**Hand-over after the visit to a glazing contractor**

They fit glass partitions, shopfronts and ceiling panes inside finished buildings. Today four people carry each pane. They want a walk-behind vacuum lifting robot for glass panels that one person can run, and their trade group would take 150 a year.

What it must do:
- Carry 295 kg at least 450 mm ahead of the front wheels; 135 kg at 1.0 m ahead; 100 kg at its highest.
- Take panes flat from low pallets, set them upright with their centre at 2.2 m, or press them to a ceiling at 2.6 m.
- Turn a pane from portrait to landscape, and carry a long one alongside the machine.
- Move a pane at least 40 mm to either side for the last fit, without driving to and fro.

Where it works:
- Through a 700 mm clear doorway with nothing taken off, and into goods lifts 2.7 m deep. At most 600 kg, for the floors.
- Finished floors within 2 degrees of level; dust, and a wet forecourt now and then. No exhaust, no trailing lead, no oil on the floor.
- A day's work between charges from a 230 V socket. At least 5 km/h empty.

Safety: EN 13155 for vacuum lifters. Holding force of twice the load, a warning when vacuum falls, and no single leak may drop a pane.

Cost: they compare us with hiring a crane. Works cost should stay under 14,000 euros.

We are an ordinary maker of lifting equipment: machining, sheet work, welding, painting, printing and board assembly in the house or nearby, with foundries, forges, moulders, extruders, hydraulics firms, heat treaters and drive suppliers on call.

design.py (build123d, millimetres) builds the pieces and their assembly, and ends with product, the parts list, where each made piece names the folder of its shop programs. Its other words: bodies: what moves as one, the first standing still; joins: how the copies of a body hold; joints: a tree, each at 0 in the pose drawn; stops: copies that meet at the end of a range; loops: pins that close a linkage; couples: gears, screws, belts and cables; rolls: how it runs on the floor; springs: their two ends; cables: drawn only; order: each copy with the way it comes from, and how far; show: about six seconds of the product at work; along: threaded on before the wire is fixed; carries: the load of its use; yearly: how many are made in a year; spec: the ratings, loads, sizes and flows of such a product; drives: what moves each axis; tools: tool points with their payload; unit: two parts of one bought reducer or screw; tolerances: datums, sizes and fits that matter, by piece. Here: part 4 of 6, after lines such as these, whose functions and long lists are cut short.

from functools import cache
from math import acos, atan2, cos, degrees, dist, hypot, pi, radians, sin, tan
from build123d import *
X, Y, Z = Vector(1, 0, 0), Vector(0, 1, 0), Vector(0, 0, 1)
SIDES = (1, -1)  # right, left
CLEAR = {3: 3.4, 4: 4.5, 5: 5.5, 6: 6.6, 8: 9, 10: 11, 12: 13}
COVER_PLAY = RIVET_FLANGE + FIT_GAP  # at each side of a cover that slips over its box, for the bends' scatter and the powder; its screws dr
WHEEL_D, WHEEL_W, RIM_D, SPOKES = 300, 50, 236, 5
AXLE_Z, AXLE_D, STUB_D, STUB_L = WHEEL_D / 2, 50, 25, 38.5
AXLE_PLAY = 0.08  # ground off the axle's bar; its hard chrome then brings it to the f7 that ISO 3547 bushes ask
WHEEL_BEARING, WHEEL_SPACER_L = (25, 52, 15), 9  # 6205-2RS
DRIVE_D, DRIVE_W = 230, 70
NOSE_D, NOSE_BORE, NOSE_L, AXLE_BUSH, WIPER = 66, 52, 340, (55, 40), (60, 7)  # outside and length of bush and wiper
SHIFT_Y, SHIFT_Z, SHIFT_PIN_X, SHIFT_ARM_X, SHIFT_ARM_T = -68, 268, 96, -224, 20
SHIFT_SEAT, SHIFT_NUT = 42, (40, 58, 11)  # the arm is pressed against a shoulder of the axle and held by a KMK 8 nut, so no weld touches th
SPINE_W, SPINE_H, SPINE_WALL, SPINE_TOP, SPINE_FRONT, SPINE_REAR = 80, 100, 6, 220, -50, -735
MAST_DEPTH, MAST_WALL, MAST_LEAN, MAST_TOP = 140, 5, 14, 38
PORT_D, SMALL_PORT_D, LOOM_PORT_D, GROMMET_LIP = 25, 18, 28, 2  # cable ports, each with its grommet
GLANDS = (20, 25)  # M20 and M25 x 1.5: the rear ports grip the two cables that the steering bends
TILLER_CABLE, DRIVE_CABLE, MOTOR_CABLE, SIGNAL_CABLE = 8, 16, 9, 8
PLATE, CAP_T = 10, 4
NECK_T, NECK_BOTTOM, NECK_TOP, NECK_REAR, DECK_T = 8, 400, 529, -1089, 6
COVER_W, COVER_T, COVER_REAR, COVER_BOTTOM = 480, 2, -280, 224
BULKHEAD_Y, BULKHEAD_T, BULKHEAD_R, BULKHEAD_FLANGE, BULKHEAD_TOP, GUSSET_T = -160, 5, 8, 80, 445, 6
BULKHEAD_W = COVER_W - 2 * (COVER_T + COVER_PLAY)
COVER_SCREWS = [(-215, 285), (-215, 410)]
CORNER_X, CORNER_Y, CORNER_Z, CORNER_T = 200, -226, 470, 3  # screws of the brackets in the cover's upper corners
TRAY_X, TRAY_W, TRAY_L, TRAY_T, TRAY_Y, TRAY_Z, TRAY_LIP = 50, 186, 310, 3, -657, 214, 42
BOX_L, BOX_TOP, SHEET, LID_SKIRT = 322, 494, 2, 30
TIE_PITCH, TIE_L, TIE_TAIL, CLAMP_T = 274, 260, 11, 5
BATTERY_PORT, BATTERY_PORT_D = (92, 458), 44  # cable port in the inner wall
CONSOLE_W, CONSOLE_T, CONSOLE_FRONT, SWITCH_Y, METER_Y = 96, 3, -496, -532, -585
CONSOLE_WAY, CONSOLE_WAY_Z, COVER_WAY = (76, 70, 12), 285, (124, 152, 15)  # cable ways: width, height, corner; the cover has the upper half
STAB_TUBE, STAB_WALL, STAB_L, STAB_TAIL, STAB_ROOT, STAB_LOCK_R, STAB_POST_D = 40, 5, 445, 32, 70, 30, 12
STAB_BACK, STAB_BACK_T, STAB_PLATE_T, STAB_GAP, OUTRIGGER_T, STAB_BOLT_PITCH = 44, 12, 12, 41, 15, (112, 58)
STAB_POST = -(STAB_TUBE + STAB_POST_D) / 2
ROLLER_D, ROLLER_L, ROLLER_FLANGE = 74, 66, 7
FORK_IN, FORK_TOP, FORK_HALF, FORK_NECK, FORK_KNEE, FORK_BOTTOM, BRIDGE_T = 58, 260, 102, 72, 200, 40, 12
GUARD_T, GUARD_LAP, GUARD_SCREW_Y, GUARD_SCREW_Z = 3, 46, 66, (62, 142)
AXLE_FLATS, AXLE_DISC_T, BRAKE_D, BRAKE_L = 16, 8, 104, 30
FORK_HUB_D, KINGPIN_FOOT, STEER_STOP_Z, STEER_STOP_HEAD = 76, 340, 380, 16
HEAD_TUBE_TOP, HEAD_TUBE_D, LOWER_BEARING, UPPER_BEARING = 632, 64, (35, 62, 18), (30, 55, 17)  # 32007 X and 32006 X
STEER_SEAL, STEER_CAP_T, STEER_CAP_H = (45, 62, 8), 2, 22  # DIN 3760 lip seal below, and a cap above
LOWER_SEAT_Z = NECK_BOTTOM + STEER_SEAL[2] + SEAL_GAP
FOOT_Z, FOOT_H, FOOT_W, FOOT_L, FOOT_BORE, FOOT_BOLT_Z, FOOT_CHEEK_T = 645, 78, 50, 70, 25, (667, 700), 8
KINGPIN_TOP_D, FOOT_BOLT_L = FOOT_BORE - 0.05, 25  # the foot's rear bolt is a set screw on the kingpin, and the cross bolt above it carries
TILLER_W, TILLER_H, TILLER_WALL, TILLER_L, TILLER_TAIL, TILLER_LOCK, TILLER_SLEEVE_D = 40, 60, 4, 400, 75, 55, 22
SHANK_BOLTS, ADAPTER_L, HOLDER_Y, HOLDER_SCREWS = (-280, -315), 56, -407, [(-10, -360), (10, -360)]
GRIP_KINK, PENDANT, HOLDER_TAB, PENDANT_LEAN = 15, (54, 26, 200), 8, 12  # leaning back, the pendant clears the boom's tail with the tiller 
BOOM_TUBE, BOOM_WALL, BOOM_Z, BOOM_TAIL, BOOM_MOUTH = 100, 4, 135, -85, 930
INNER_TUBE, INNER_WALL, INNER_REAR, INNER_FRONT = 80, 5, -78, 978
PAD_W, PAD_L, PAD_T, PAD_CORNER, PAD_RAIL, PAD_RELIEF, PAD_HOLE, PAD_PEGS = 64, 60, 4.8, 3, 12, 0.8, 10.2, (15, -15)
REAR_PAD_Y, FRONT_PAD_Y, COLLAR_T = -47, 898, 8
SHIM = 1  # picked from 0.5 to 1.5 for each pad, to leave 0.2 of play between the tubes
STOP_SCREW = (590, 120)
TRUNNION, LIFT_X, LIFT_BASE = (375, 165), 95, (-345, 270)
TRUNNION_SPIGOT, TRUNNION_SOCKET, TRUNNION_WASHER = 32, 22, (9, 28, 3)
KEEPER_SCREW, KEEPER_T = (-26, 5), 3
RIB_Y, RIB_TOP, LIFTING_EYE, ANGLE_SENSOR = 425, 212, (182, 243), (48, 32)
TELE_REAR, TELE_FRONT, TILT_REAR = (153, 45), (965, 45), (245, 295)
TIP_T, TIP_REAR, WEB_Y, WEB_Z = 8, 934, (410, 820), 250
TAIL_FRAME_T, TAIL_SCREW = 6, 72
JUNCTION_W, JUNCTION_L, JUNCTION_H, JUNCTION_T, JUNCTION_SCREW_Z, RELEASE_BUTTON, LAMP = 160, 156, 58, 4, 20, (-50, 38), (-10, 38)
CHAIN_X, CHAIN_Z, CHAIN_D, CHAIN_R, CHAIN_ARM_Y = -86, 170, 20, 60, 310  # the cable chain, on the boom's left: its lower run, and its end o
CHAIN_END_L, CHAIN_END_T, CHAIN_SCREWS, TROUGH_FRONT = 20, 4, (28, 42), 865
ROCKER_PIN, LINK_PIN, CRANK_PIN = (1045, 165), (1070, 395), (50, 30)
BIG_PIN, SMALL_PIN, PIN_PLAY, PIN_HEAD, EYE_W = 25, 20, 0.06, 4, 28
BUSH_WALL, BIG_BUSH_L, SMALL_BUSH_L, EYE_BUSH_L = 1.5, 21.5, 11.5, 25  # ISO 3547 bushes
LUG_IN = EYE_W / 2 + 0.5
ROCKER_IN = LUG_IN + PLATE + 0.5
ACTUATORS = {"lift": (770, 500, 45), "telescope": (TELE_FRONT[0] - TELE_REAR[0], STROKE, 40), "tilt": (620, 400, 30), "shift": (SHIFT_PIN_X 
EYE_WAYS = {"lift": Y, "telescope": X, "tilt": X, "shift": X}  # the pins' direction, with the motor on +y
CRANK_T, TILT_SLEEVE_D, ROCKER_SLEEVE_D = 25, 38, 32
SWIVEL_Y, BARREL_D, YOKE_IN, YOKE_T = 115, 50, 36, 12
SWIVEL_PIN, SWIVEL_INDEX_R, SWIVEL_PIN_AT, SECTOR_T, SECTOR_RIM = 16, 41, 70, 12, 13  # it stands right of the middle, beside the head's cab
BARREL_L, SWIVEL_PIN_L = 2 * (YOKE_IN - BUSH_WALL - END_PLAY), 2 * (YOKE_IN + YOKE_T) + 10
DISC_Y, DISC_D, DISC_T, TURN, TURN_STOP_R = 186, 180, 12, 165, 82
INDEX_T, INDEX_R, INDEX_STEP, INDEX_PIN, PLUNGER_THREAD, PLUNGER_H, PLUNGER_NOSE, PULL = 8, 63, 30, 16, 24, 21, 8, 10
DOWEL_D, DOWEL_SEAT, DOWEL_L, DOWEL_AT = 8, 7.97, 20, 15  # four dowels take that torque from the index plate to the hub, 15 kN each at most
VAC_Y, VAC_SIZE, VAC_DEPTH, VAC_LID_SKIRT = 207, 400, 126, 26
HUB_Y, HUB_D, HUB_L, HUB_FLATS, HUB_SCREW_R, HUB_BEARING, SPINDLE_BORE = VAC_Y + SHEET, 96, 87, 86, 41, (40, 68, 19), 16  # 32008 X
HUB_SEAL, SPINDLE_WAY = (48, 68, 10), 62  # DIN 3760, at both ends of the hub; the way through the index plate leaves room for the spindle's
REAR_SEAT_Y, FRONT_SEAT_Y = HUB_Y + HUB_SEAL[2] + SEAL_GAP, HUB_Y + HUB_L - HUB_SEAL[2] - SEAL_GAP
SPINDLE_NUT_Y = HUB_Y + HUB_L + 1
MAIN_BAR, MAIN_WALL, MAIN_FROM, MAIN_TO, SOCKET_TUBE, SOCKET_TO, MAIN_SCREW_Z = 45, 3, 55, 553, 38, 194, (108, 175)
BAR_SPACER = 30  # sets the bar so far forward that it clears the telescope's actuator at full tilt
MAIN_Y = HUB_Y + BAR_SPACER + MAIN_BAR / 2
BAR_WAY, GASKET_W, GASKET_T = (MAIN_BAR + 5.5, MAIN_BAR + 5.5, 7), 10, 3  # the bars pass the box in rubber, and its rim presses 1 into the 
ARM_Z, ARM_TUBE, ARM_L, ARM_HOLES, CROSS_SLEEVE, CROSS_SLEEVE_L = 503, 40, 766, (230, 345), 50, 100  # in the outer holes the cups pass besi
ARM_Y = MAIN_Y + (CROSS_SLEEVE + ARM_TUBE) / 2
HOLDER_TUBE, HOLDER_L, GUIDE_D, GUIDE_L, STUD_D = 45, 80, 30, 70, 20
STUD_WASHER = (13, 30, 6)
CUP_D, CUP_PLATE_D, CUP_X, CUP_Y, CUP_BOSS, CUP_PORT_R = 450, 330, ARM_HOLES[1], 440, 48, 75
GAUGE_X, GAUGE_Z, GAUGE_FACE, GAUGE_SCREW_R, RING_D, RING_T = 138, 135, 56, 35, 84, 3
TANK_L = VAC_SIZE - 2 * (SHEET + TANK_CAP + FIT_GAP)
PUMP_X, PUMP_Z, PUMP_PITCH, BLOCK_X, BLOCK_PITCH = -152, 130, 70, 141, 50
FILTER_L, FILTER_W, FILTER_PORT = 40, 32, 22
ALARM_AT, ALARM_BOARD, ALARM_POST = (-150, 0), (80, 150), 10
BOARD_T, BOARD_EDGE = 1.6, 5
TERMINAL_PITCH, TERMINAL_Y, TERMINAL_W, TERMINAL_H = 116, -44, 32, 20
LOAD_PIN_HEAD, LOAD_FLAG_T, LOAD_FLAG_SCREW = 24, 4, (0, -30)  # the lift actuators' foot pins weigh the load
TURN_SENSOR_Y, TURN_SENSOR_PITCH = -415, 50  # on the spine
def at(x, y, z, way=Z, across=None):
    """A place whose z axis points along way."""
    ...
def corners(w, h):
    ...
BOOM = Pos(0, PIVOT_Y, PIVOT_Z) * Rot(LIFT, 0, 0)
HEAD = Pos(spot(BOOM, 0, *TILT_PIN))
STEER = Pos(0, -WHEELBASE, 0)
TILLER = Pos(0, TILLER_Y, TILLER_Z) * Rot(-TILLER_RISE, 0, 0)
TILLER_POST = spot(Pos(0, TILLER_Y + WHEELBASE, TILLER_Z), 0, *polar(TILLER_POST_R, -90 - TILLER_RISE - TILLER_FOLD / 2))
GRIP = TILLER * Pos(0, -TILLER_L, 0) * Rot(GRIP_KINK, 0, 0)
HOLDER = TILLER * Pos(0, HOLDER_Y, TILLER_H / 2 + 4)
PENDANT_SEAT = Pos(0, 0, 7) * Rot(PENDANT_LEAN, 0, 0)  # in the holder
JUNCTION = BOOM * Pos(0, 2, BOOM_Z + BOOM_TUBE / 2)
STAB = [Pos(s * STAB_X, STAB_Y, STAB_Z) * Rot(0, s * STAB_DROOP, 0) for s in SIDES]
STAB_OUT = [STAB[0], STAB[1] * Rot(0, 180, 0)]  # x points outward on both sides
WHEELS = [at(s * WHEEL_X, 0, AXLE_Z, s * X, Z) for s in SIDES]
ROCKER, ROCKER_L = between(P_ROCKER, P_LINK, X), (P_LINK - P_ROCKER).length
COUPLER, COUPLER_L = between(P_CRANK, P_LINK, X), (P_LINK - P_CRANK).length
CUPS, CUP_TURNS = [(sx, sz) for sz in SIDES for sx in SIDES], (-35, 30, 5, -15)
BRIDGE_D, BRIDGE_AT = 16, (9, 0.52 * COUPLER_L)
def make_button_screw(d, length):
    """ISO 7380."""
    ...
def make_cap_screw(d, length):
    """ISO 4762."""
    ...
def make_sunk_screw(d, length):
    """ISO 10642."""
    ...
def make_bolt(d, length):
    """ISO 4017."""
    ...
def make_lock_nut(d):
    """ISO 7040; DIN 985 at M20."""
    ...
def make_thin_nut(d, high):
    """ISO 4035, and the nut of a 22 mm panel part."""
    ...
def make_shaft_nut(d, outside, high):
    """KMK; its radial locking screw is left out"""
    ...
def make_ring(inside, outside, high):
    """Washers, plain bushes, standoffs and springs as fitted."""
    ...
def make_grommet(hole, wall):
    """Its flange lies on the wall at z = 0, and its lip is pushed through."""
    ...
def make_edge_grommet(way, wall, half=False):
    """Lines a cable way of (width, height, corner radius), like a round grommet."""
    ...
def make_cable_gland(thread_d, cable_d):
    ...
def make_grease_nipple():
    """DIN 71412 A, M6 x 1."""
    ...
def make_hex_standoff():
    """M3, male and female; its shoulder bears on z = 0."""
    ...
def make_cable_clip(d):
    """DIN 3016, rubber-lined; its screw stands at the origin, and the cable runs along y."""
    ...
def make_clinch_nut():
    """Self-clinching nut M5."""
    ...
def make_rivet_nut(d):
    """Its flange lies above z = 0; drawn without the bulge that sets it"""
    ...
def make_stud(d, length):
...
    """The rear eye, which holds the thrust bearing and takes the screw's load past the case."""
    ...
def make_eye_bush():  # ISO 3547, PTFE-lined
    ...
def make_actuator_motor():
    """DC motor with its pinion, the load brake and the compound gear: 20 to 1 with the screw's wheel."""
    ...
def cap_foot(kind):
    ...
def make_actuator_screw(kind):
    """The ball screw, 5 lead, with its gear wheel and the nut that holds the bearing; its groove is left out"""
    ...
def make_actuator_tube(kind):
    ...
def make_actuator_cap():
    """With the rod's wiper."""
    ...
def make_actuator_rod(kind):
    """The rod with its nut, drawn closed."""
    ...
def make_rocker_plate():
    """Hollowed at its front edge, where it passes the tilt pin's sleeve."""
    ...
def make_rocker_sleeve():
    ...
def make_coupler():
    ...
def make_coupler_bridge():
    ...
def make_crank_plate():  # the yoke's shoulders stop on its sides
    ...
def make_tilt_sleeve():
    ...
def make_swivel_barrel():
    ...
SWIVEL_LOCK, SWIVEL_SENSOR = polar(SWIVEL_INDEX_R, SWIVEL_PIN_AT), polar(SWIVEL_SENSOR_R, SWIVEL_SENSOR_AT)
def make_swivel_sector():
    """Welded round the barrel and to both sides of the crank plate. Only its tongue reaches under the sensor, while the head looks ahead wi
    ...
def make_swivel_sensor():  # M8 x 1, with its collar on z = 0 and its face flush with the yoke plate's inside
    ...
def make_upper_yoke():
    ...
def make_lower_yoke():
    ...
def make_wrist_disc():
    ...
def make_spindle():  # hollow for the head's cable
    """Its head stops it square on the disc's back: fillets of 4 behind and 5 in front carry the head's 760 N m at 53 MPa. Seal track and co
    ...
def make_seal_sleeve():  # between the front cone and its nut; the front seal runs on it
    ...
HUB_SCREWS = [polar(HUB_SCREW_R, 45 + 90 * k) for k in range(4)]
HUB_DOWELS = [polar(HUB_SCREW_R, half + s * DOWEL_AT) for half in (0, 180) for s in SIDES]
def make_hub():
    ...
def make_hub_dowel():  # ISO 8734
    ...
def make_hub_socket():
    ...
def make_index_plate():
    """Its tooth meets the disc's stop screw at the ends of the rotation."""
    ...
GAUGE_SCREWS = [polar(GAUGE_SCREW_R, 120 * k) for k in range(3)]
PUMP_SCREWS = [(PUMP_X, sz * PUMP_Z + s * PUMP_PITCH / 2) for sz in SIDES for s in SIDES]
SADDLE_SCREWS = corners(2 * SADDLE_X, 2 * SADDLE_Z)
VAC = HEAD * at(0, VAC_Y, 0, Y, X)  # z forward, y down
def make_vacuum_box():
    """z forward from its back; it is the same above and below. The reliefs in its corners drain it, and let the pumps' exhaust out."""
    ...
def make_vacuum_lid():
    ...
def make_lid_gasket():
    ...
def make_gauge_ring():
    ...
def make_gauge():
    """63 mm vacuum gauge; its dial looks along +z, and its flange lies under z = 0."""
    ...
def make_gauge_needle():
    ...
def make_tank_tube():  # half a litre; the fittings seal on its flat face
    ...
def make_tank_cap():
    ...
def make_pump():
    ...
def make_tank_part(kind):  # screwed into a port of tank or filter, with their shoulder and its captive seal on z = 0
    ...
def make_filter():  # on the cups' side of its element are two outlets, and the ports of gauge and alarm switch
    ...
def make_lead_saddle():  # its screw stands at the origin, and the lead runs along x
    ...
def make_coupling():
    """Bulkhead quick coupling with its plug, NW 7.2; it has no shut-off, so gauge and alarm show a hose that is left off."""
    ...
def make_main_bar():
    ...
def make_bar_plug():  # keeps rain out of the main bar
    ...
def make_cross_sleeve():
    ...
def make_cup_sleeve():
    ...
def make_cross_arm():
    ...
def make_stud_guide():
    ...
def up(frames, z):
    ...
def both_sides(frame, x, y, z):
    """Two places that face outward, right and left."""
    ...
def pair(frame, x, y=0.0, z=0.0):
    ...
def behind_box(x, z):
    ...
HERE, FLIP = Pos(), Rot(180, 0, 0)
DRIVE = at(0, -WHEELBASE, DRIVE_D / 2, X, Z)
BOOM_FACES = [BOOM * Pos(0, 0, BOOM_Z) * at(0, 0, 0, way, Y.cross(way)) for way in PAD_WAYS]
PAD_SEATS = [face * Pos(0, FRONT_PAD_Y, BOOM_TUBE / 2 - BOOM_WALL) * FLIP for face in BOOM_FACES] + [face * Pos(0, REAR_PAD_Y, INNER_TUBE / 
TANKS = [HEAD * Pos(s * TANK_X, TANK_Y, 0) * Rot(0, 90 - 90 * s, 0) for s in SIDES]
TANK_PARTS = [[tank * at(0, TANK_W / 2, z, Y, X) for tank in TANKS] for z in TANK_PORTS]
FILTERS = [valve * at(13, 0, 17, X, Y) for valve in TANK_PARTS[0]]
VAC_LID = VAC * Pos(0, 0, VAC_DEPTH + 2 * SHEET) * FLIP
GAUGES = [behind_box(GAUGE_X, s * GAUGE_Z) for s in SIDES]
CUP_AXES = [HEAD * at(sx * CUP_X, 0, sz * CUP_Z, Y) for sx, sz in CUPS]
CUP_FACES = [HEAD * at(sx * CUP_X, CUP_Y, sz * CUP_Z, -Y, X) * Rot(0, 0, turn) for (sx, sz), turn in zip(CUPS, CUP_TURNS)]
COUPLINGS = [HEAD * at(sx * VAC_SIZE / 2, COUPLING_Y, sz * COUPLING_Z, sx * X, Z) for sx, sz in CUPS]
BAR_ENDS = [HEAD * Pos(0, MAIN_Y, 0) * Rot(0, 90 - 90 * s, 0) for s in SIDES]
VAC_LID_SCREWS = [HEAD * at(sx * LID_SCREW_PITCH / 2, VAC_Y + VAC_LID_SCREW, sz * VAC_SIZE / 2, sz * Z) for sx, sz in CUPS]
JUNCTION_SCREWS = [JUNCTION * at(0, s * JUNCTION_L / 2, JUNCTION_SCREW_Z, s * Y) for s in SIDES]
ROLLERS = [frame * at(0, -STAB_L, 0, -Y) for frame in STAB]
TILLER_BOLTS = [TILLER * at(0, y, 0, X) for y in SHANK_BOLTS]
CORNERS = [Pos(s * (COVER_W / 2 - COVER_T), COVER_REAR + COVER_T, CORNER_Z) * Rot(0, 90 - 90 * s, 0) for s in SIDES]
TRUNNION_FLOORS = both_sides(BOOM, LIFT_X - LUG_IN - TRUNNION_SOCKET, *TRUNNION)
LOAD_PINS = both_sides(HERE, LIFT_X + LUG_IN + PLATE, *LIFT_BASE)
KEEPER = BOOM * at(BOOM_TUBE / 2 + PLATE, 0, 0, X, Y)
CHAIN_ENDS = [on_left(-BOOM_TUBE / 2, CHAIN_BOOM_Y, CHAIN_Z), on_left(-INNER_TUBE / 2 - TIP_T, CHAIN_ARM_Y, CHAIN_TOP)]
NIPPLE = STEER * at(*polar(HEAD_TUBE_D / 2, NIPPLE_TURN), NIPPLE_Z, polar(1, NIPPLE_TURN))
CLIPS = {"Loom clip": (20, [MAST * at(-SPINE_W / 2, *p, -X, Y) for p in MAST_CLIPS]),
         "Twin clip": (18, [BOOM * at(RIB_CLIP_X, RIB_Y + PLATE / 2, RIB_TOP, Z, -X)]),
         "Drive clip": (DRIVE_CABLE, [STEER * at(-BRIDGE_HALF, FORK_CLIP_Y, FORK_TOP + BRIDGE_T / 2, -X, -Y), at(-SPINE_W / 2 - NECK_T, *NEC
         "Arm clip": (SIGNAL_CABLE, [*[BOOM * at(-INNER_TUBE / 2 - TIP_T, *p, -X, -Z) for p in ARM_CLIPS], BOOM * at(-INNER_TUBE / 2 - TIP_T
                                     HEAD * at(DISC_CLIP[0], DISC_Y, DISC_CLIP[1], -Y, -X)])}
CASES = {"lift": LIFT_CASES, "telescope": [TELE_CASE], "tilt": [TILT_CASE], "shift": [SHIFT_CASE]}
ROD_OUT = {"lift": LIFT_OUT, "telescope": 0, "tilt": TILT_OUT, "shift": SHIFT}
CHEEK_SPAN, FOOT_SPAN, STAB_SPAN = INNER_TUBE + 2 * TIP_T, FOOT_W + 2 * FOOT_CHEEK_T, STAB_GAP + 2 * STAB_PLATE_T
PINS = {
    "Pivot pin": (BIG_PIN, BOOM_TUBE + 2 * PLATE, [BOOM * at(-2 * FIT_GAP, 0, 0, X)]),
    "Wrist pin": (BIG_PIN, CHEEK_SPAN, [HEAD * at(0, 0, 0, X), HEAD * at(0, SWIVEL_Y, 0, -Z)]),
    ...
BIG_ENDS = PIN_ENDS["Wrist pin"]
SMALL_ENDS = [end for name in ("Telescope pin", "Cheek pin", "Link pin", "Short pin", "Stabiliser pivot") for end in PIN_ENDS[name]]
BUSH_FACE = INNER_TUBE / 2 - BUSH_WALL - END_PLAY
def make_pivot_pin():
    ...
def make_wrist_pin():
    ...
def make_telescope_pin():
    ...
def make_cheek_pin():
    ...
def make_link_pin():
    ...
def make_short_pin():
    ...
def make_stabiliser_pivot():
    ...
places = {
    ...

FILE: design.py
    "Load pin": LOAD_PINS, "Turn sensor": [Pos(0, TURN_SENSOR_Y, SPINE_TOP) * Rot(0, 0, 90)],
    "Sensor screw": [pin * Pos(*LOAD_FLAG_SCREW, LOAD_FLAG_T) for pin in LOAD_PINS] + [Pos(0, TURN_SENSOR_Y + s * TURN_SENSOR_PITCH / 2, SPINE_TOP + 4) for s in SIDES],
    "Front cover": [HERE], "Cover side": pair(HERE, (COVER_W - COVER_T) / 2), "Side shield": [Pos(-(COVER_W + SHEET) / 2, 0, 0)],
    "Cover nut": [place for p in COVER_SCREWS for place in both_sides(HERE, BULKHEAD_W / 2, *p)],
    "Cover screw": [at(x, *p, s * X) for x, s in zip((COVER_W / 2, -COVER_W / 2 - SHEET), SIDES) for p in COVER_SCREWS],
    "Corner bracket": CORNERS, "Corner screw": both_sides(HERE, COVER_W / 2, CORNER_Y, CORNER_Z) + [at(s * CORNER_X, COVER_REAR, CORNER_Z, -Y) for s in SIDES],

    "Axle": [at(0, 0, AXLE_Z, -X)], "Shift arm": [at(SHIFT_ARM_X, 0, AXLE_Z, -X, -Y)], "Shift nut": [at(SHIFT_ARM_X - SHIFT_ARM_T, 0, AXLE_Z, -X)],
    "Shift bolt": [at(SHIFT_ARM_X - SHIFT_ARM_T, SHIFT_Y, SHIFT_Z, -X)],
    "Wheel rim": WHEELS, "Front tyre": WHEELS, "Wheel cap": up(WHEELS, WHEEL_W), "Wheel spacer": up(WHEELS, WHEEL_BEARING[2]),
    **{name: [wheel * Pos(0, 0, z) for wheel in WHEELS for z in (0, WHEEL_BEARING[2] + WHEEL_SPACER_L)] for name in ("Wheel bearing inner", "Wheel bearing outer")},
    "Axle washer": up(WHEELS, STUB_L + 0.5), "Axle screw": up(WHEELS, STUB_L + 3),

    "Stabiliser back": [frame * Pos(-STAB_BACK, 0, 0) for frame in STAB_OUT],
    "Stabiliser cheek": [frame * Pos(0, 0, s * (STAB_GAP + STAB_PLATE_T) / 2) for frame in STAB_OUT for s in SIDES],
    "Stabiliser post": [frame * Pos(STAB_POST, STAB_POST, 0) for frame in STAB_OUT],
    "Bracket bolt": [frame * at(-STAB_BACK, y, z, X) for frame in STAB_OUT for y, z in corners(*STAB_BOLT_PITCH)],
    "Stabiliser pin": [frame * Pos(0, -STAB_LOCK_R, STAB_SPAN / 2) for frame in STAB],
    "Stabiliser root": STAB, "Stabiliser arm": STAB, "Roller stub": ROLLERS, "Roller": up(ROLLERS, ROLLER_FLANGE + 0.5),
    "Roller washer": up(ROLLERS, ROLLER_FLANGE + ROLLER_L - 5), "Roller screw": up(ROLLERS, ROLLER_FLANGE + ROLLER_L - 2.5),

    "Fork leg": [STEER * Pos(FORK_IN + PLATE / 2, 0, 0)], "Brake leg": [STEER * Pos(-FORK_IN - PLATE / 2, 0, 0)],
    "Fork bridge": up([STEER], FORK_TOP), "Fork hub": up([STEER], FORK_TOP + BRIDGE_T),
    "Kingpin": up([STEER], KINGPIN_FOOT), "Steering stop screw": [STEER * at(0, FORK_HUB_D / 2, STEER_STOP_Z, Y)],
    **{name: up([STEER], LOWER_SEAT_Z) for name in ("Lower bearing cone", "Lower bearing cup")},
    **{name: up([STEER * FLIP], -HEAD_TUBE_TOP) for name in ("Upper bearing cone", "Upper bearing cup")},
    "Kingpin nut": up([STEER], HEAD_TUBE_TOP), "Steering seal": up([STEER], NECK_BOTTOM), "Steering cap": up([STEER], FOOT_Z), "Grease nipple": [NIPPLE],
    "Wheel guard": [STEER, STEER * Rot(0, 0, 180)],
    "Guard screw": [STEER * at(sx * (FORK_IN + PLATE + GUARD_T), sy * GUARD_SCREW_Y, z, sx * X) for sy in SIDES for sx in SIDES for z in GUARD_SCREW_Z],
    "Drive motor": [DRIVE], "Drive rotor": [DRIVE], "Drive stub": [DRIVE], "Drive rim": [DRIVE], "Drive tyre": up([DRIVE], -DRIVE_W / 2),
    "Axle disc": up([DRIVE], FORK_IN + PLATE), "Drive brake": up([DRIVE * FLIP], BRAKE_FACE),
    "Drive nut": up([DRIVE], FORK_IN + PLATE + AXLE_DISC_T), "Motor screw": [DRIVE * at(x, y, -FORK_IN - PLATE, -Z) for x, y in MOTOR_SCREWS],
    "Tiller foot": up([STEER], FOOT_Z), "Tiller post": [STEER * at(*TILLER_POST, X)], "Foot cheek": pair(STEER, (FOOT_W + FOOT_CHEEK_T) / 2),
    "Foot bolt": [STEER * at(0, -KINGPIN_TOP_D / 2 - FOOT_BOLT_L, FOOT_BOLT_Z[0], -Y)],
    "Cross bolt": [STEER * at(FOOT_SPAN / 2, 0, FOOT_BOLT_Z[1], X)], "Cross nut": [STEER * at(-FOOT_SPAN / 2, 0, FOOT_BOLT_Z[1], -X)],
    "Hinge bolt": [TILLER * at(FOOT_SPAN / 2, 0, 0, X)], "Hinge nut": [TILLER * at(-FOOT_SPAN / 2, 0, 0, -X)],
    "Tiller pin": [TILLER * at(FOOT_SPAN / 2, TILLER_LOCK, 0, X, Z)],
    "Tiller arm": [TILLER], "Tiller sleeve": [TILLER * at(0, 0, 0, X)], "Tiller collar": [TILLER], "Tiller plug": [TILLER * at(0, TILLER_TAIL, 0, Y, -X)],
    "Shank bolt": up(TILLER_BOLTS, TILLER_W / 2), "Shank nut": [place * FLIP for place in up(TILLER_BOLTS, -TILLER_W / 2)],
    "Pendant holder": [HOLDER], "Holder screw": [HOLDER * Pos(x, y - HOLDER_Y, HOLDER_TAB) for x, y in HOLDER_SCREWS],
    "Pendant": [HOLDER * PENDANT_SEAT], "Pendant keys": [HOLDER * PENDANT_SEAT],
    "Grip base": [GRIP], "Grip top": [GRIP], "Belly switch": [GRIP], "Throttle": pair(GRIP, sum(THROTTLE_X) / 2, *LOOP_LINE[0][1:]),
    "Stop button": [GRIP * Pos(0, STOP_BUTTON_Y, 36)], "Horn button": pair(GRIP, *HORN),

    "Outer tube": up([BOOM], BOOM_Z), "Boom cheek": pair(BOOM, (BOOM_TUBE + PLATE) / 2), "Boom rib": [BOOM * Pos(0, RIB_Y, 0)],
    "Trunnion": both_sides(BOOM, BOOM_TUBE / 2 + PLATE, *TRUNNION), "Trunnion pin": TRUNNION_FLOORS,
    "Trunnion washer": up(TRUNNION_FLOORS, TRUNNION_PIN_L), "Trunnion screw": up(TRUNNION_FLOORS, TRUNNION_PIN_L + TRUNNION_WASHER[2]),
    "Pivot keeper": [KEEPER], "Keeper screw": [KEEPER * Pos(*KEEPER_SCREW, KEEPER_T)],
    "Chain trough": [BOOM], "Chain anchor": CHAIN_ENDS[:1], "Chain driver": CHAIN_ENDS[1:], "Chain screw": [end * Pos(-x, 0, CHAIN_END_T) for end in CHAIN_ENDS for x in CHAIN_SCREWS],
    "Long boss": [place * FLIP for place in both_sides(BOOM, BOOM_TUBE / 2, *TELE_REAR)],
    "Collar plate": [face * Pos(0, FRONT_PAD_Y, BOOM_TUBE / 2) for face in BOOM_FACES],

    "Collar screw": [face * Pos(0, FRONT_PAD_Y + y, BOOM_TUBE / 2 + COLLAR_T) for face in BOOM_FACES for y in PAD_PEGS],
    "Pad shim": PAD_SEATS, "Slide pad": up(PAD_SEATS, SHIM), "Pad peg": [seat * Pos(0, y, 0) for seat in PAD_SEATS[4:] for y in PAD_PEGS],
    "Stop boss": [BOOM * at(BOOM_TUBE / 2, *STOP_SCREW, X)], "Telescope stop screw": [BOOM * at(BOOM_TUBE / 2 + COLLAR_T, *STOP_SCREW, X)],
    "Tail frame": [BOOM * at(0, BOOM_TAIL, BOOM_Z, -Y, X)], "Tail cover": [BOOM * at(0, BOOM_TAIL - TAIL_FRAME_T, BOOM_Z, -Y, X)],
    "Tail screw": [BOOM * at(x, BOOM_TAIL - TAIL_FRAME_T - SHEET, BOOM_Z + z, -Y) for x, z in corners(TAIL_SCREW, TAIL_SCREW)],
    "Junction base": [JUNCTION], "Junction cover": [JUNCTION * Pos(0, 0, JUNCTION_H + 2) * FLIP],
    "Junction screw": JUNCTION_SCREWS, "Junction nut": up(JUNCTION_SCREWS, -SHEET - COVER_PLAY),
    "Boom terminals": [JUNCTION * Pos(0, TERMINAL_Y, JUNCTION_T)], "Terminal screw": pair(JUNCTION, TERMINAL_PITCH / 2, TERMINAL_Y, JUNCTION_T + 4),
    "Angle sensor": [BOOM * at(BOOM_TUBE / 2 + PLATE, *ANGLE_SENSOR, X)],
    "Inner tube": up([BOOM], BOOM_Z), "Inner cap": [BOOM * at(0, INNER_FRONT, BOOM_Z, Y, -X)],
    "Tip cheek": pair(BOOM, (INNER_TUBE + TIP_T) / 2), "Arm web": [BOOM * Pos(0, sum(WEB_Y) / 2, WEB_Z)],
    "Short boss": [place * FLIP for p in (TELE_FRONT, TILT_REAR) for place in both_sides(BOOM, INNER_TUBE / 2, *p)],

    **{name: [middle * FLIP for middle in up(middles, -grip / 2)] for name, (_, grip, middles) in PINS.items()},
    "Big washer": BIG_ENDS, "Big pin screw": up(BIG_ENDS, 2.5) + up([KEEPER], KEEPER_T), "Small washer": SMALL_ENDS, "Small pin screw": up(SMALL_ENDS, 2),
    **{f"{kind.title()} {name}": up(cases, z) for kind, cases in CASES.items()
       for name, z in (("case", 0), ("eye", 0), ("motor", 0), ("screw", 0), ("tube", 0), ("thrust bearing", 52), ("cap", cap_foot(kind)), ("rod", ROD_OUT[kind]))},
    **{f"{kind.title()} {name} bush": up([case * at(0, 0, z, EYE_WAYS[kind]) for case in cases], -EYE_BUSH_L / 2) for kind, cases in CASES.items()
       for name, z in (("eye", 0), ("rod", ACTUATORS[kind][0] + ROD_OUT[kind])) if (kind, name) != ("shift", "rod")},

    "Rocker plate": pair(ROCKER, ROCKER_IN + PLATE / 2), "Rocker sleeve": [ROCKER * at(0, 0, 0, X)], "Rocker bush": both_sides(ROCKER, BUSH_FACE, 0, 0),
    "Coupler": pair(COUPLER, LUG_IN + PLATE / 2), "Coupler bridge": [COUPLER * at(0, *BRIDGE_AT, X)], "Coupler bush": both_sides(COUPLER, LUG_IN, 0, COUPLER_L),
    "Crank plate": [HEAD], "Tilt sleeve": [HEAD * at(0, 0, 0, X)], "Tilt bush": both_sides(HEAD, BUSH_FACE, 0, 0), "Crank bush": both_sides(HEAD, CRANK_T / 2, *CRANK_PIN),
    "Swivel barrel": [HEAD * Pos(0, SWIVEL_Y, 0)], "Swivel bush": [HEAD * at(0, SWIVEL_Y, s * BARREL_L / 2, s * Z) for s in SIDES],
    "Swivel sector": [HEAD * Pos(0, SWIVEL_Y, s * (BARREL_L - SECTOR_T) / 2) for s in SIDES],
    "Swivel pin": [HEAD * Pos(0, SWIVEL_Y, 0) * at(*SWIVEL_LOCK, YOKE_IN + YOKE_T, Z, Y)], "Swivel sensor": [HEAD * Pos(0, SWIVEL_Y, 0) * Pos(*SWIVEL_SENSOR, YOKE_IN + YOKE_T)],
    "Upper yoke": [HEAD * Pos(0, SWIVEL_Y, YOKE_IN + YOKE_T / 2)], "Lower yoke": [HEAD * Pos(0, SWIVEL_Y, -YOKE_IN - YOKE_T / 2)],
    "Wrist disc": [HEAD * Pos(0, DISC_Y, 0)], "Spindle": [HEAD * at(0, DISC_Y, 0, Y)], "Rotation stop screw": [HEAD * at(0, DISC_Y, TURN_STOP_R, -Y)],
    **{name: [HEAD * at(INDEX_R, DISC_Y, 0, -Y, Z)] for name in ("Plunger body", "Plunger pin")},
    **{name: [HEAD * at(0, REAR_SEAT_Y, 0, Y), HEAD * at(0, FRONT_SEAT_Y, 0, -Y)] for name in ("Hub bearing cone", "Hub bearing cup")},
    "Seal sleeve": [HEAD * at(0, FRONT_SEAT_Y, 0, Y)], "Spindle nut": [HEAD * at(0, SPINDLE_NUT_Y, 0, Y)], "Hub seal": [HEAD * at(0, HUB_Y, 0, Y), HEAD * at(0, HUB_Y + HUB_L, 0, -Y)],

    "Hub": [HEAD * at(0, HUB_Y, 0, Y, X)], "Hub socket": [end * Pos(0, MAIN_WALL - (MAIN_BAR - SOCKET_TUBE) / 2, 0) for end in BAR_ENDS], "Main bar": BAR_ENDS, "Index plate": [HEAD * Pos(0, VAC_Y - INDEX_T, 0)],
    "Hub screw": up([behind_box(*p) for p in HUB_SCREWS], INDEX_T), "Bar screw": [behind_box(0, s * z) for s in SIDES for z in MAIN_SCREW_Z],
    "Bar spacer": [HEAD * at(0, HUB_Y, s * z, Y, X) for s in SIDES for z in MAIN_SCREW_Z],
    "Hub dowel": [HEAD * at(x, VAC_Y - INDEX_T + 0.5 + DOWEL_L, z, -Y) for x, z in HUB_DOWELS], "Bar grommet": up(BAR_ENDS, VAC_SIZE / 2), "Bar plug": up(BAR_ENDS, MAIN_TO),
    "Vacuum box": [VAC], "Vacuum lid": [VAC_LID], "Lid gasket": up([VAC_LID], SHEET),
    "Vacuum box nut": VAC_LID_SCREWS, "Vacuum lid screw": up(VAC_LID_SCREWS, SHEET + COVER_PLAY),
    "Green ring": GAUGES[:1], "Red ring": GAUGES[1:], "Gauge": up(GAUGES, -SHEET), "Gauge needle": [place * Rot(0, 0, 20) for place in up(GAUGES, RING_T + 1)],
    "Gauge screw": [gauge * Pos(x, y, RING_T) for gauge in GAUGES for x, y in GAUGE_SCREWS],
    "Tank tube": TANKS, "Tank cap": [tank * at(0, 0, s * TANK_L / 2, s * Z) for tank in TANKS for s in SIDES],
    "Tank screw": [tank * at(0, 0, s * VAC_SIZE / 2, s * Z) for tank in TANKS for s in SIDES],
    "Release valve": TANK_PARTS[0], "Check valve": TANK_PARTS[1], "Vacuum switch": TANK_PARTS[2],
    "Filter": FILTERS, "Gauge elbow": [place * at(0, FILTER_W / 2, FILTER_PORT, Y, Z) for place in FILTERS], "Alarm switch": up(FILTERS, FILTER_L),
    "Lead saddle": [HEAD * at(x, HUB_Y, z, Y, X if z > 0 else -X) for x, z in SADDLE_SCREWS], "Saddle screw": [behind_box(*p) for p in SADDLE_SCREWS],
    "Pump": [HEAD * at(PUMP_X, HUB_Y, s * PUMP_Z, Y, -s * X) for s in SIDES], "Pump screw": [behind_box(*p) for p in PUMP_SCREWS],
    "Head terminals": [HEAD * at(BLOCK_X, HUB_Y, 0, Y, Z)], "Block screw": [behind_box(BLOCK_X, s * BLOCK_PITCH / 2) for s in SIDES],
    "Alarm post": [behind_box(*p) * FLIP for p in ALARM_POSTS], "Alarm board": [HEAD * at(ALARM_AT[0], VAC_Y + ALARM_POST, ALARM_AT[1], Y, X)],
    "Alarm board screw": [behind_box(*p) * FLIP * Pos(0, 0, ALARM_POST + BOARD_T) for p in ALARM_POSTS],
    "Coupling": COUPLINGS, "Coupling nut": [place * FLIP for place in up(COUPLINGS, -SHEET)],
    "Cross sleeve": up(BAR_ENDS, ARM_Z), "Cross arm": [HEAD * Pos(0, ARM_Y, s * ARM_Z) for s in SIDES],
    "Arm pin": [HEAD * at(CROSS_SLEEVE / 2, MAIN_Y, s * ARM_Z, X, Y) for s in SIDES],
    "Cup sleeve": [HEAD * at(sx * CUP_X, ARM_Y, sz * ARM_Z, X, Y) for sx, sz in CUPS], "Stud guide": up(CUP_AXES, ARM_Y),
    "Cup pin": [HEAD * at(sx * CUP_X, ARM_Y - HOLDER_TUBE / 2, sz * ARM_Z, -Y, X) for sx, sz in CUPS],
    "Cup stud": up(CUP_AXES, ARM_Y - GUIDE_L / 2), "Cup spring": up(CUP_AXES, ARM_Y + GUIDE_L / 2),
    "Stud washer": [place * FLIP for place in up(CUP_AXES, ARM_Y - GUIDE_L / 2)], "Stud nut": [place * FLIP for place in up(CUP_AXES, ARM_Y - GUIDE_L / 2 - STUD_WASHER[2])],
    "Cup plate": CUP_FACES, "Cup seal": CUP_FACES,
}


def placed(name, piece):
    return [place * piece for place in places[name]]


if __name__ == "__main__":
    assembly = Compound(children=[
        *placed("Spine", make_spine()),  # Spine
        *placed("Spine cap", make_spine_cap()),  # Spine cap
        *placed("Nose plate", make_nose_plate()),  # Nose plate
        *placed("Nose tube", make_nose_tube()),  # Nose tube
        *placed("Mast", make_mast()),  # Mast
        *placed("Mast cap", make_mast_cap()),  # Mast cap
        *placed("Pivot sleeve", make_pivot_sleeve()),  # Pivot sleeve
        *placed("Neck plate", make_neck_plate()),  # Neck plate
        *placed("Neck deck", make_neck_deck()),  # Neck deck
        *placed("Head tube", make_head_tube()),  # Head tube
        *placed("Lift beam", make_lift_beam()),  # Lift beam
        *placed("Lift lug", make_lift_lug()),  # Lift lug
        *placed("Outrigger beam", make_outrigger_beam()),  # Outrigger beam
        *placed("Outrigger plate", make_outrigger_plate()),  # Outrigger plate
        *placed("Bearer", make_bearer()),  # Bearer
        *placed("Battery tray", make_battery_tray()),  # Battery tray
        *placed("Socket plate", make_socket_plate()),  # Socket plate
        *placed("Bulkhead", make_bulkhead()),  # Bulkhead
        *placed("Bulkhead gusset", make_bulkhead_gusset()),  # Bulkhead gusset
        *placed("Shift lug", make_shift_lug()),  # Shift lug
        *placed("Cover floor", make_cover_floor()),  # Cover floor
        *placed("Axle bush", make_axle_bush()),  # Axle bush
        *placed("Axle wiper", make_lip_seal(AXLE_D - AXLE_PLAY, *WIPER)),  # Axle wiper
        *placed("Pivot bush", make_flanged_bush(BIG_PIN, BIG_BUSH_L)),  # Pivot bush
        *placed("Tow plate", make_tow_plate()),  # Tow plate
        *placed("Tow lug", make_tow_lug()),  # Tow lug
        *placed("Neck screw", make_button_screw(8, 16)),  # Neck screw
        *placed("Tow washer", make_ring(13, 37, 3)),  # Tow washer
        *placed("Tow bolt", make_bolt(12, 30)),  # Tow bolt
        *placed("Tow nut", make_lock_nut(12)),  # Tow nut
        *placed("Ballast", make_ballast()),  # Ballast
        *placed("Ballast bar", make_ballast_bar()),  # Ballast bar
        *placed("Ballast spacer", make_ballast_spacer()),  # Ballast spacer
        *placed("Ballast screw", make_button_screw(10, 50)),  # Ballast screw
        *placed("Battery", make_battery()),  # Battery
        *placed("Fuse bar", make_fuse_bar()),  # Fuse bar
        *placed("Fuse insulator", make_fuse_insulator()),  # Fuse insulator
        *placed("Fuse stud", make_fuse_stud()),  # Fuse stud
        *placed("Pole fuse", make_pole_fuse()),  # Pole fuse
        *placed("Cable lug", make_cable_lug()),  # Cable lug
        *placed("Fuse nut", make_lock_nut(6)),  # Fuse nut
        *placed("Pole screw", make_cap_screw(6, 10)),  # Pole screw
        *placed("Battery clamp", make_battery_clamp()),  # Battery clamp
        *placed("Tie rod", make_stud(6, TIE_L)),  # Tie rod
        *placed("Tie nut", make_lock_nut(6)),  # Tie nut
        *placed("Battery box", make_battery_box()),  # Battery box
        *placed("Battery lid", make_battery_lid()),  # Battery lid
        *placed("Charger lid", make_charger_lid()),  # Charger lid
        *placed("Box screw", make_button_screw(5, 8)),  # Box screw
        *placed("Tray nut", make_clinch_nut()),  # Tray nut
        *placed("Box nut", make_rivet_nut(5)),  # Box nut
        *placed("Lid screw", make_button_screw(5, 16)),  # Lid screw
        *placed("Charger nut", make_clinch_nut()),  # Charger nut
        *placed("Charger screw", make_button_screw(5, 8)),  # Charger screw
        *placed("Charger", make_charger()),  # Charger
        *placed("Console", make_console()),  # Console
        *placed("Console screw", make_button_screw(5, 10)),  # Console screw
        *placed("Cable gland", make_cable_gland(GLANDS[0], TILLER_CABLE)),  # Cable gland
        *placed("Drive gland", make_cable_gland(GLANDS[1], DRIVE_CABLE)),  # Drive gland
        *placed("Mast grommet", make_grommet(LOOM_PORT_D, MAST_WALL)),  # Mast grommet
        *placed("Frame grommet", make_grommet(PORT_D, BULKHEAD_T)),  # Frame grommet
        *placed("Junction grommet", make_grommet(PORT_D, SHEET)),  # Junction grommet
        *placed("Console grommet", make_grommet(LOOM_PORT_D, CONSOLE_T)),  # Console grommet
        *placed("Lid grommet", make_grommet(SMALL_PORT_D, SHEET)),  # Lid grommet
        *placed("Deck grommet", make_grommet(PORT_D, DECK_T)),  # Deck grommet
        *placed("Tray grommet", make_grommet(BATTERY_PORT_D, TRAY_T)),  # Tray grommet
        *placed("Way grommet", make_edge_grommet(CONSOLE_WAY, CONSOLE_T)),  # Way grommet
        *placed("Cover grommet", make_edge_grommet(COVER_WAY, COVER_T, half=True)),  # Cover grommet
        *placed("Loom clip", make_cable_clip(CLIPS["Loom clip"][0])),  # Loom clip
        *placed("Twin clip", make_cable_clip(CLIPS["Twin clip"][0])),  # Twin clip
        *placed("Drive clip", make_cable_clip(CLIPS["Drive clip"][0])),  # Drive clip
        *placed("Arm clip", make_cable_clip(CLIPS["Arm clip"][0])),  # Arm clip
        *placed("Clip screw", make_button_screw(5, 8)),  # Clip screw
        *placed("Arm screw", make_button_screw(5, 8)),  # Arm screw
        *placed("Main switch", make_panel_part("switch")),  # Main switch
        *placed("Battery meter", make_panel_part("meter")),  # Battery meter
        *placed("Pendant socket", make_panel_part("socket")),  # Pendant socket
        *placed("Warning lamp", make_panel_part("lamp")),  # Warning lamp
        *placed("Release button", make_panel_part("button")),  # Release button
        *placed("Panel nut", make_thin_nut(22, 6)),  # Panel nut
        *placed("Traction controller", make_traction_controller()),  # Traction controller
        *placed("Contactor", make_contactor()),  # Contactor
        *placed("Fuse block", make_fuse_block()),  # Fuse block
        *placed("Motor driver", make_motor_driver()),  # Motor driver
        *placed("Bulkhead screw", make_button_screw(5, 10)),  # Bulkhead screw
        *placed("Control post", make_hex_standoff()),  # Control post
        *placed("Control board", make_control_board()),  # Control board
        *placed("Control board screw", make_cap_screw(3, 6)),  # Control board screw
        *placed("Load pin", make_load_pin()),  # Load pin
        *placed("Turn sensor", make_flanged_block(TURN_SENSOR_PITCH, 26, 20, CLEAR[6])),  # Turn sensor
        *placed("Sensor screw", make_cap_screw(6, 12)),  # Sensor screw
        *placed("Front cover", make_front_cover()),  # Front cover
        *placed("Cover side", make_cover_side()),  # Cover side
        *placed("Side shield", make_side_shield()),  # Side shield
        *placed("Cover nut", make_rivet_nut(5)),  # Cover nut
        *placed("Cover screw", make_button_screw(5, 16)),  # Cover screw
        *placed("Corner bracket", make_corner_bracket()),  # Corner bracket
        *placed("Corner screw", make_button_screw(5, 8)),  # Corner screw
        *placed("Axle", make_axle()),  # Axle
        *placed("Shift arm", make_shift_arm()),  # Shift arm
        *placed("Shift nut", make_shaft_nut(*SHIFT_NUT)),  # Shift nut
        *placed("Shift bolt", make_bolt(12, 40)),  # Shift bolt
        *placed("Wheel rim", make_wheel_rim()),  # Wheel rim
        *placed("Front tyre", make_tyre(RIM_D, WHEEL_D, WHEEL_W, 14)),  # Front tyre
        *placed("Wheel cap", make_wheel_cap()),  # Wheel cap
        *placed("Wheel spacer", make_wheel_spacer()),  # Wheel spacer
        *placed("Wheel bearing inner", make_race(WHEEL_BEARING, False)),  # Wheel bearing inner
        *placed("Wheel bearing outer", make_race(WHEEL_BEARING, True)),  # Wheel bearing outer
        *placed("Axle washer", make_ring(10.5, 30, 2.5)),  # Axle washer
        *placed("Axle screw", make_button_screw(10, 25)),  # Axle screw
        *placed("Stabiliser back", make_stabiliser_back()),  # Stabiliser back
        *placed("Stabiliser cheek", make_stabiliser_cheek()),  # Stabiliser cheek
        *placed("Stabiliser post", make_stabiliser_post()),  # Stabiliser post
        *placed("Bracket bolt", make_bolt(10, 25)),  # Bracket bolt
        *placed("Stabiliser pivot", make_stabiliser_pivot()),  # Stabiliser pivot
        *placed("Stabiliser root", make_stabiliser_root()),  # Stabiliser root
        *placed("Stabiliser pin", make_lock_pin(10, 74, 26)),  # Stabiliser pin
        *placed("Stabiliser arm", make_stabiliser_arm()),  # Stabiliser arm
        *placed("Roller stub", make_roller_stub()),  # Roller stub
        *placed("Roller", make_roller()),  # Roller
        *placed("Roller washer", make_ring(10.5, 30, 2.5)),  # Roller washer
        *placed("Roller screw", make_button_screw(10, 20)),  # Roller screw
        *placed("Fork leg", make_fork_leg()),  # Fork leg
        *placed("Brake leg", make_brake_leg()),  # Brake leg
        *placed("Fork bridge", make_fork_bridge()),  # Fork bridge
        *placed("Fork hub", make_fork_hub()),  # Fork hub
        *placed("Kingpin", make_kingpin()),  # Kingpin
        *placed("Steering stop screw", make_cap_screw(10, 50)),  # Steering stop screw
        *placed("Lower bearing cone", make_taper_race(LOWER_BEARING, False)),  # Lower bearing cone
        *placed("Lower bearing cup", make_taper_race(LOWER_BEARING, True)),  # Lower bearing cup
        *placed("Upper bearing cone", make_taper_race(UPPER_BEARING, False)),  # Upper bearing cone
        *placed("Upper bearing cup", make_taper_race(UPPER_BEARING, True)),  # Upper bearing cup
        *placed("Kingpin nut", make_shaft_nut(30, 45, 9)),  # Kingpin nut
        *placed("Steering seal", make_lip_seal(*STEER_SEAL)),  # Steering seal
        *placed("Steering cap", make_steering_cap()),  # Steering cap
        *placed("Grease nipple", make_grease_nipple()),  # Grease nipple
        *placed("Wheel guard", make_wheel_guard()),  # Wheel guard
        *placed("Guard screw", make_button_screw(5, 12)),  # Guard screw
        *placed("Drive motor", make_drive_motor()),  # Drive motor
        *placed("Drive rotor", make_drive_rotor()),  # Drive rotor
        *placed("Drive stub", make_drive_stub()),  # Drive stub
        *placed("Drive rim", make_drive_rim()),  # Drive rim
        *placed("Drive tyre", make_tyre(190, DRIVE_D, DRIVE_W, 8)),  # Drive tyre
        *placed("Axle disc", make_axle_disc()),  # Axle disc
        *placed("Drive brake", make_drive_brake()),  # Drive brake
        *placed("Drive nut", make_lock_nut(20)),  # Drive nut
        *placed("Motor screw", make_button_screw(8, 20)),  # Motor screw
        *placed("Tiller foot", make_tiller_foot()),  # Tiller foot
        *placed("Foot cheek", make_foot_cheek()),  # Foot cheek
        *placed("Tiller post", make_tiller_post()),  # Tiller post
        *placed("Foot bolt", make_bolt(10, FOOT_BOLT_L)),  # Foot bolt
        *placed("Cross bolt", make_bolt(10, 80)),  # Cross bolt
        *placed("Cross nut", make_lock_nut(10)),  # Cross nut
        *placed("Hinge bolt", make_bolt(12, 80)),  # Hinge bolt
        *placed("Hinge nut", make_lock_nut(12)),  # Hinge nut
        *placed("Tiller pin", make_lock_pin(10, 74, 40)),  # Tiller pin
        *placed("Tiller arm", make_tiller_arm()),  # Tiller arm
        *placed("Tiller sleeve", make_tiller_sleeve()),  # Tiller sleeve
        *placed("Tiller collar", make_tiller_collar()),  # Tiller collar
        *placed("Tiller plug", make_tiller_plug()),  # Tiller plug
        *placed("Shank bolt", make_button_screw(8, 50)),  # Shank bolt
        *placed("Shank nut", make_lock_nut(8)),  # Shank nut
        *placed("Pendant holder", make_pendant_holder()),  # Pendant holder
        *placed("Holder screw", make_button_screw(4, 16)),  # Holder screw
        *placed("Pendant", make_pendant()),  # Pendant
        *placed("Pendant keys", make_pendant_keys()),  # Pendant keys
        *placed("Grip base", make_grip_base()),  # Grip base
        *placed("Grip top", make_grip_top()),  # Grip top
        *placed("Belly switch", make_belly_switch()),  # Belly switch
        *placed("Throttle", make_throttle()),  # Throttle
        *placed("Stop button", make_stop_button()),  # Stop button
        *placed("Horn button", make_horn_button()),  # Horn button
        *placed("Outer tube", make_outer_tube()),  # Outer tube
        *placed("Boom cheek", make_boom_cheek()),  # Boom cheek
        *placed("Boom rib", make_boom_rib()),  # Boom rib
        *placed("Trunnion", make_trunnion()),  # Trunnion
        *placed("Trunnion pin", make_trunnion_pin()),  # Trunnion pin
        *placed("Trunnion washer", make_ring(*TRUNNION_WASHER)),  # Trunnion washer
        *placed("Trunnion screw", make_button_screw(8, 60)),  # Trunnion screw
        *placed("Pivot keeper", make_pivot_keeper()),  # Pivot keeper
        *placed("Keeper screw", make_button_screw(6, 12)),  # Keeper screw
        *placed("Chain trough", make_chain_trough()),  # Chain trough
        *placed("Chain anchor", make_chain_end(-CHAIN_X - BOOM_TUBE / 2)),  # Chain anchor
        *placed("Chain driver", make_chain_end(-CHAIN_X - INNER_TUBE / 2 - TIP_T)),  # Chain driver
        *placed("Chain screw", make_button_screw(5, 8)),  # Chain screw
        *placed("Long boss", make_long_boss()),  # Long boss
        *placed("Collar plate", make_collar_plate()),  # Collar plate
        *placed("Collar screw", make_button_screw(10, 16)),  # Collar screw
        *placed("Slide pad", make_slide_pad()),  # Slide pad
        *placed("Pad shim", make_pad_shim()),  # Pad shim
        *placed("Pad peg", make_pad_peg()),  # Pad peg
        *placed("Stop boss", make_stop_boss()),  # Stop boss
        *placed("Telescope stop screw", make_button_screw(10, 16)),  # Telescope stop screw
        *placed("Tail frame", make_tail_frame()),  # Tail frame
        *placed("Tail cover", make_tail_cover()),  # Tail cover
        *placed("Tail screw", make_button_screw(5, 8)),  # Tail screw
        *placed("Junction base", make_junction_base()),  # Junction base
        *placed("Junction cover", make_junction_cover()),  # Junction cover
        *placed("Junction nut", make_rivet_nut(4)),  # Junction nut
        *placed("Junction screw", make_button_screw(4, 16)),  # Junction screw
        *placed("Boom terminals", make_flanged_block(TERMINAL_PITCH, TERMINAL_W, TERMINAL_H, CLEAR[4])),  # Boom terminals
        *placed("Terminal screw", make_button_screw(4, 8)),  # Terminal screw
        *placed("Angle sensor", make_angle_sensor()),  # Angle sensor
        *placed("Inner tube", make_inner_tube()),  # Inner tube
        *placed("Inner cap", make_inner_cap()),  # Inner cap
        *placed("Tip cheek", make_tip_cheek()),  # Tip cheek
        *placed("Arm web", make_arm_web()),  # Arm web
        *placed("Short boss", make_short_boss()),  # Short boss
        *placed("Pivot pin", make_pivot_pin()),  # Pivot pin
        *placed("Wrist pin", make_wrist_pin()),  # Wrist pin
        *placed("Telescope pin", make_telescope_pin()),  # Telescope pin
        *placed("Cheek pin", make_cheek_pin()),  # Cheek pin
        *placed("Link pin", make_link_pin()),  # Link pin
        *placed("Short pin", make_short_pin()),  # Short pin
        *placed("Big washer", make_ring(10.5, 30, 2.5)),  # Big washer
        *placed("Big pin screw", make_button_screw(10, 20)),  # Big pin screw
        *placed("Small washer", make_ring(8.4, 24, 2)),  # Small washer
        *placed("Small pin screw", make_button_screw(8, 16)),  # Small pin screw
        *placed("Lift case", make_actuator_case()),  # Lift case
        *placed("Lift eye", make_actuator_eye("lift")),  # Lift eye
        *placed("Lift eye bush", make_eye_bush()),  # Lift eye bush
        *placed("Lift motor", make_actuator_motor()),  # Lift motor
        *placed("Lift screw", make_actuator_screw("lift")),  # Lift screw
        *placed("Lift thrust bearing", make_ring(17, 40, 12)),  # Lift thrust bearing
        *placed("Lift tube", make_actuator_tube("lift")),  # Lift tube
        *placed("Lift cap", make_actuator_cap()),  # Lift cap

        *placed("Lift rod", make_actuator_rod("lift")),  # Lift rod
        *placed("Lift rod bush", make_eye_bush()),  # Lift rod bush
        *placed("Telescope case", make_actuator_case()),  # Telescope case
        *placed("Telescope eye", make_actuator_eye("telescope")),  # Telescope eye
        *placed("Telescope eye bush", make_eye_bush()),  # Telescope eye bush
        *placed("Telescope motor", make_actuator_motor()),  # Telescope motor
        *placed("Telescope screw", make_actuator_screw("telescope")),  # Telescope screw
        *placed("Telescope thrust bearing", make_ring(17, 40, 12)),  # Telescope thrust bearing
        *placed("Telescope tube", make_actuator_tube("telescope")),  # Telescope tube
        *placed("Telescope cap", make_actuator_cap()),  # Telescope cap
        *placed("Telescope rod", make_actuator_rod("telescope")),  # Telescope rod
        *placed("Telescope rod bush", make_eye_bush()),  # Telescope rod bush
        *placed("Tilt case", make_actuator_case()),  # Tilt case
        *placed("Tilt eye", make_actuator_eye("tilt")),  # Tilt eye
        *placed("Tilt eye bush", make_eye_bush()),  # Tilt eye bush
        *placed("Tilt motor", make_actuator_motor()),  # Tilt motor
        *placed("Tilt screw", make_actuator_screw("tilt")),  # Tilt screw
        *placed("Tilt thrust bearing", make_ring(17, 40, 12)),  # Tilt thrust bearing
        *placed("Tilt tube", make_actuator_tube("tilt")),  # Tilt tube
        *placed("Tilt cap", make_actuator_cap()),  # Tilt cap
        *placed("Tilt rod", make_actuator_rod("tilt")),  # Tilt rod
        *placed("Tilt rod bush", make_eye_bush()),  # Tilt rod bush
        *placed("Shift case", make_actuator_case()),  # Shift case
        *placed("Shift eye", make_actuator_eye("shift")),  # Shift eye
        *placed("Shift eye bush", make_eye_bush()),  # Shift eye bush
        *placed("Shift motor", make_actuator_motor()),  # Shift motor
        *placed("Shift screw", make_actuator_screw("shift")),  # Shift screw
        *placed("Shift thrust bearing", make_ring(17, 40, 12)),  # Shift thrust bearing
        *placed("Shift tube", make_actuator_tube("shift")),  # Shift tube
        *placed("Shift cap", make_actuator_cap()),  # Shift cap
        *placed("Shift rod", make_actuator_rod("shift")),  # Shift rod
        *placed("Rocker plate", make_rocker_plate()),  # Rocker plate
        *placed("Rocker sleeve", make_rocker_sleeve()),  # Rocker sleeve
        *placed("Rocker bush", make_flanged_bush(SMALL_PIN, SMALL_BUSH_L)),  # Rocker bush
        *placed("Coupler", make_coupler()),  # Coupler
        *placed("Coupler bridge", make_coupler_bridge()),  # Coupler bridge
        *placed("Coupler bush", make_ring(SMALL_PIN, SMALL_PIN + 2 * BUSH_WALL, PLATE)),  # Coupler bush
        *placed("Crank plate", make_crank_plate()),  # Crank plate
        *placed("Tilt sleeve", make_tilt_sleeve()),  # Tilt sleeve
        *placed("Tilt bush", make_flanged_bush(BIG_PIN, BIG_BUSH_L)),  # Tilt bush
        *placed("Crank bush", make_flanged_bush(SMALL_PIN, SMALL_BUSH_L)),  # Crank bush
        *placed("Swivel barrel", make_swivel_barrel()),  # Swivel barrel
        *placed("Swivel bush", make_flanged_bush(BIG_PIN, BIG_BUSH_L)),  # Swivel bush
        *placed("Swivel sector", make_swivel_sector()),  # Swivel sector
        *placed("Swivel pin", make_lock_pin(SWIVEL_PIN, SWIVEL_PIN_L, 26)),  # Swivel pin
        *placed("Swivel sensor", make_swivel_sensor()),  # Swivel sensor
        *placed("Upper yoke", make_upper_yoke()),  # Upper yoke
        *placed("Lower yoke", make_lower_yoke()),  # Lower yoke
        *placed("Wrist disc", make_wrist_disc()),  # Wrist disc
        *placed("Spindle", make_spindle()),  # Spindle
        *placed("Rotation stop screw", make_cap_screw(8, 20)),  # Rotation stop screw
        *placed("Plunger body", make_plunger_body()),  # Plunger body
        *placed("Plunger pin", make_plunger_pin()),  # Plunger pin
        *placed("Hub bearing cone", make_taper_race(HUB_BEARING, False)),  # Hub bearing cone
        *placed("Hub bearing cup", make_taper_race(HUB_BEARING, True)),  # Hub bearing cup
        *placed("Seal sleeve", make_seal_sleeve()),  # Seal sleeve
        *placed("Spindle nut", make_shaft_nut(40, 58, 11)),  # Spindle nut
        *placed("Hub seal", make_lip_seal(*HUB_SEAL)),  # Hub seal
        *placed("Hub", make_hub()),  # Hub
        *placed("Hub socket", make_hub_socket()),  # Hub socket
        *placed("Hub dowel", make_hub_dowel()),  # Hub dowel
        *placed("Main bar", make_main_bar()),  # Main bar
        *placed("Bar plug", make_bar_plug()),  # Bar plug
        *placed("Bar grommet", make_edge_grommet(BAR_WAY, SHEET)),  # Bar grommet
        *placed("Index plate", make_index_plate()),  # Index plate
        *placed("Hub screw", make_sunk_screw(6, 20)),  # Hub screw
        *placed("Bar spacer", make_ring(8.4, 16, BAR_SPACER)),  # Bar spacer
        *placed("Bar screw", make_button_screw(8, 50)),  # Bar screw
        *placed("Vacuum box", make_vacuum_box()),  # Vacuum box
        *placed("Vacuum lid", make_vacuum_lid()),  # Vacuum lid
        *placed("Lid gasket", make_lid_gasket()),  # Lid gasket
        *placed("Siren", make_panel_part("siren")),  # Siren
        *placed("Vacuum box nut", make_rivet_nut(5)),  # Vacuum box nut
        *placed("Vacuum lid screw", make_button_screw(5, 16)),  # Vacuum lid screw
        *placed("Green ring", make_gauge_ring()),  # Green ring
        *placed("Red ring", make_gauge_ring()),  # Red ring
        *placed("Gauge", make_gauge()),  # Gauge
        *placed("Gauge needle", make_gauge_needle()),  # Gauge needle
        *placed("Gauge screw", make_button_screw(4, 10)),  # Gauge screw
        *placed("Tank tube", make_tank_tube()),  # Tank tube
        *placed("Tank cap", make_tank_cap()),  # Tank cap
        *placed("Tank screw", make_button_screw(6, 12)),  # Tank screw
        *placed("Gauge elbow", make_tank_part("elbow")),  # Gauge elbow
        *placed("Release valve", make_tank_part("valve")),  # Release valve
        *placed("Check valve", make_tank_part("check")),  # Check valve
        *placed("Vacuum switch", make_tank_part("switch")),  # Vacuum switch
        *placed("Filter", make_filter()),  # Filter
        *placed("Alarm switch", make_tank_part("switch")),  # Alarm switch
        *placed("Lead saddle", make_lead_saddle()),  # Lead saddle
        *placed("Saddle screw", make_button_screw(4, 8)),  # Saddle screw
        *placed("Pump", make_pump()),  # Pump
        *placed("Pump screw", make_button_screw(4, 8)),  # Pump screw
        *placed("Head terminals", make_flanged_block(BLOCK_PITCH, 30, 24, 4)),  # Head terminals
        *placed("Block screw", make_button_screw(4, 8)),  # Block screw
        *placed("Alarm post", make_ring(3, 4.2, ALARM_POST)),  # Alarm post
        *placed("Alarm board", make_alarm_board()),  # Alarm board
        *placed("Alarm board screw", make_cap_screw(3, 6)),  # Alarm board screw
        *placed("Coupling", make_coupling()),  # Coupling
        *placed("Coupling nut", make_thin_nut(16, 8)),  # Coupling nut
        *placed("Cross sleeve", make_cross_sleeve()),  # Cross sleeve
        *placed("Cross arm", make_cross_arm()),  # Cross arm
        *placed("Arm pin", make_lock_pin(8, 58, 46, CROSS_SLEEVE + 1.2)),  # Arm pin
        *placed("Cup sleeve", make_cup_sleeve()),  # Cup sleeve
        *placed("Stud guide", make_stud_guide()),  # Stud guide
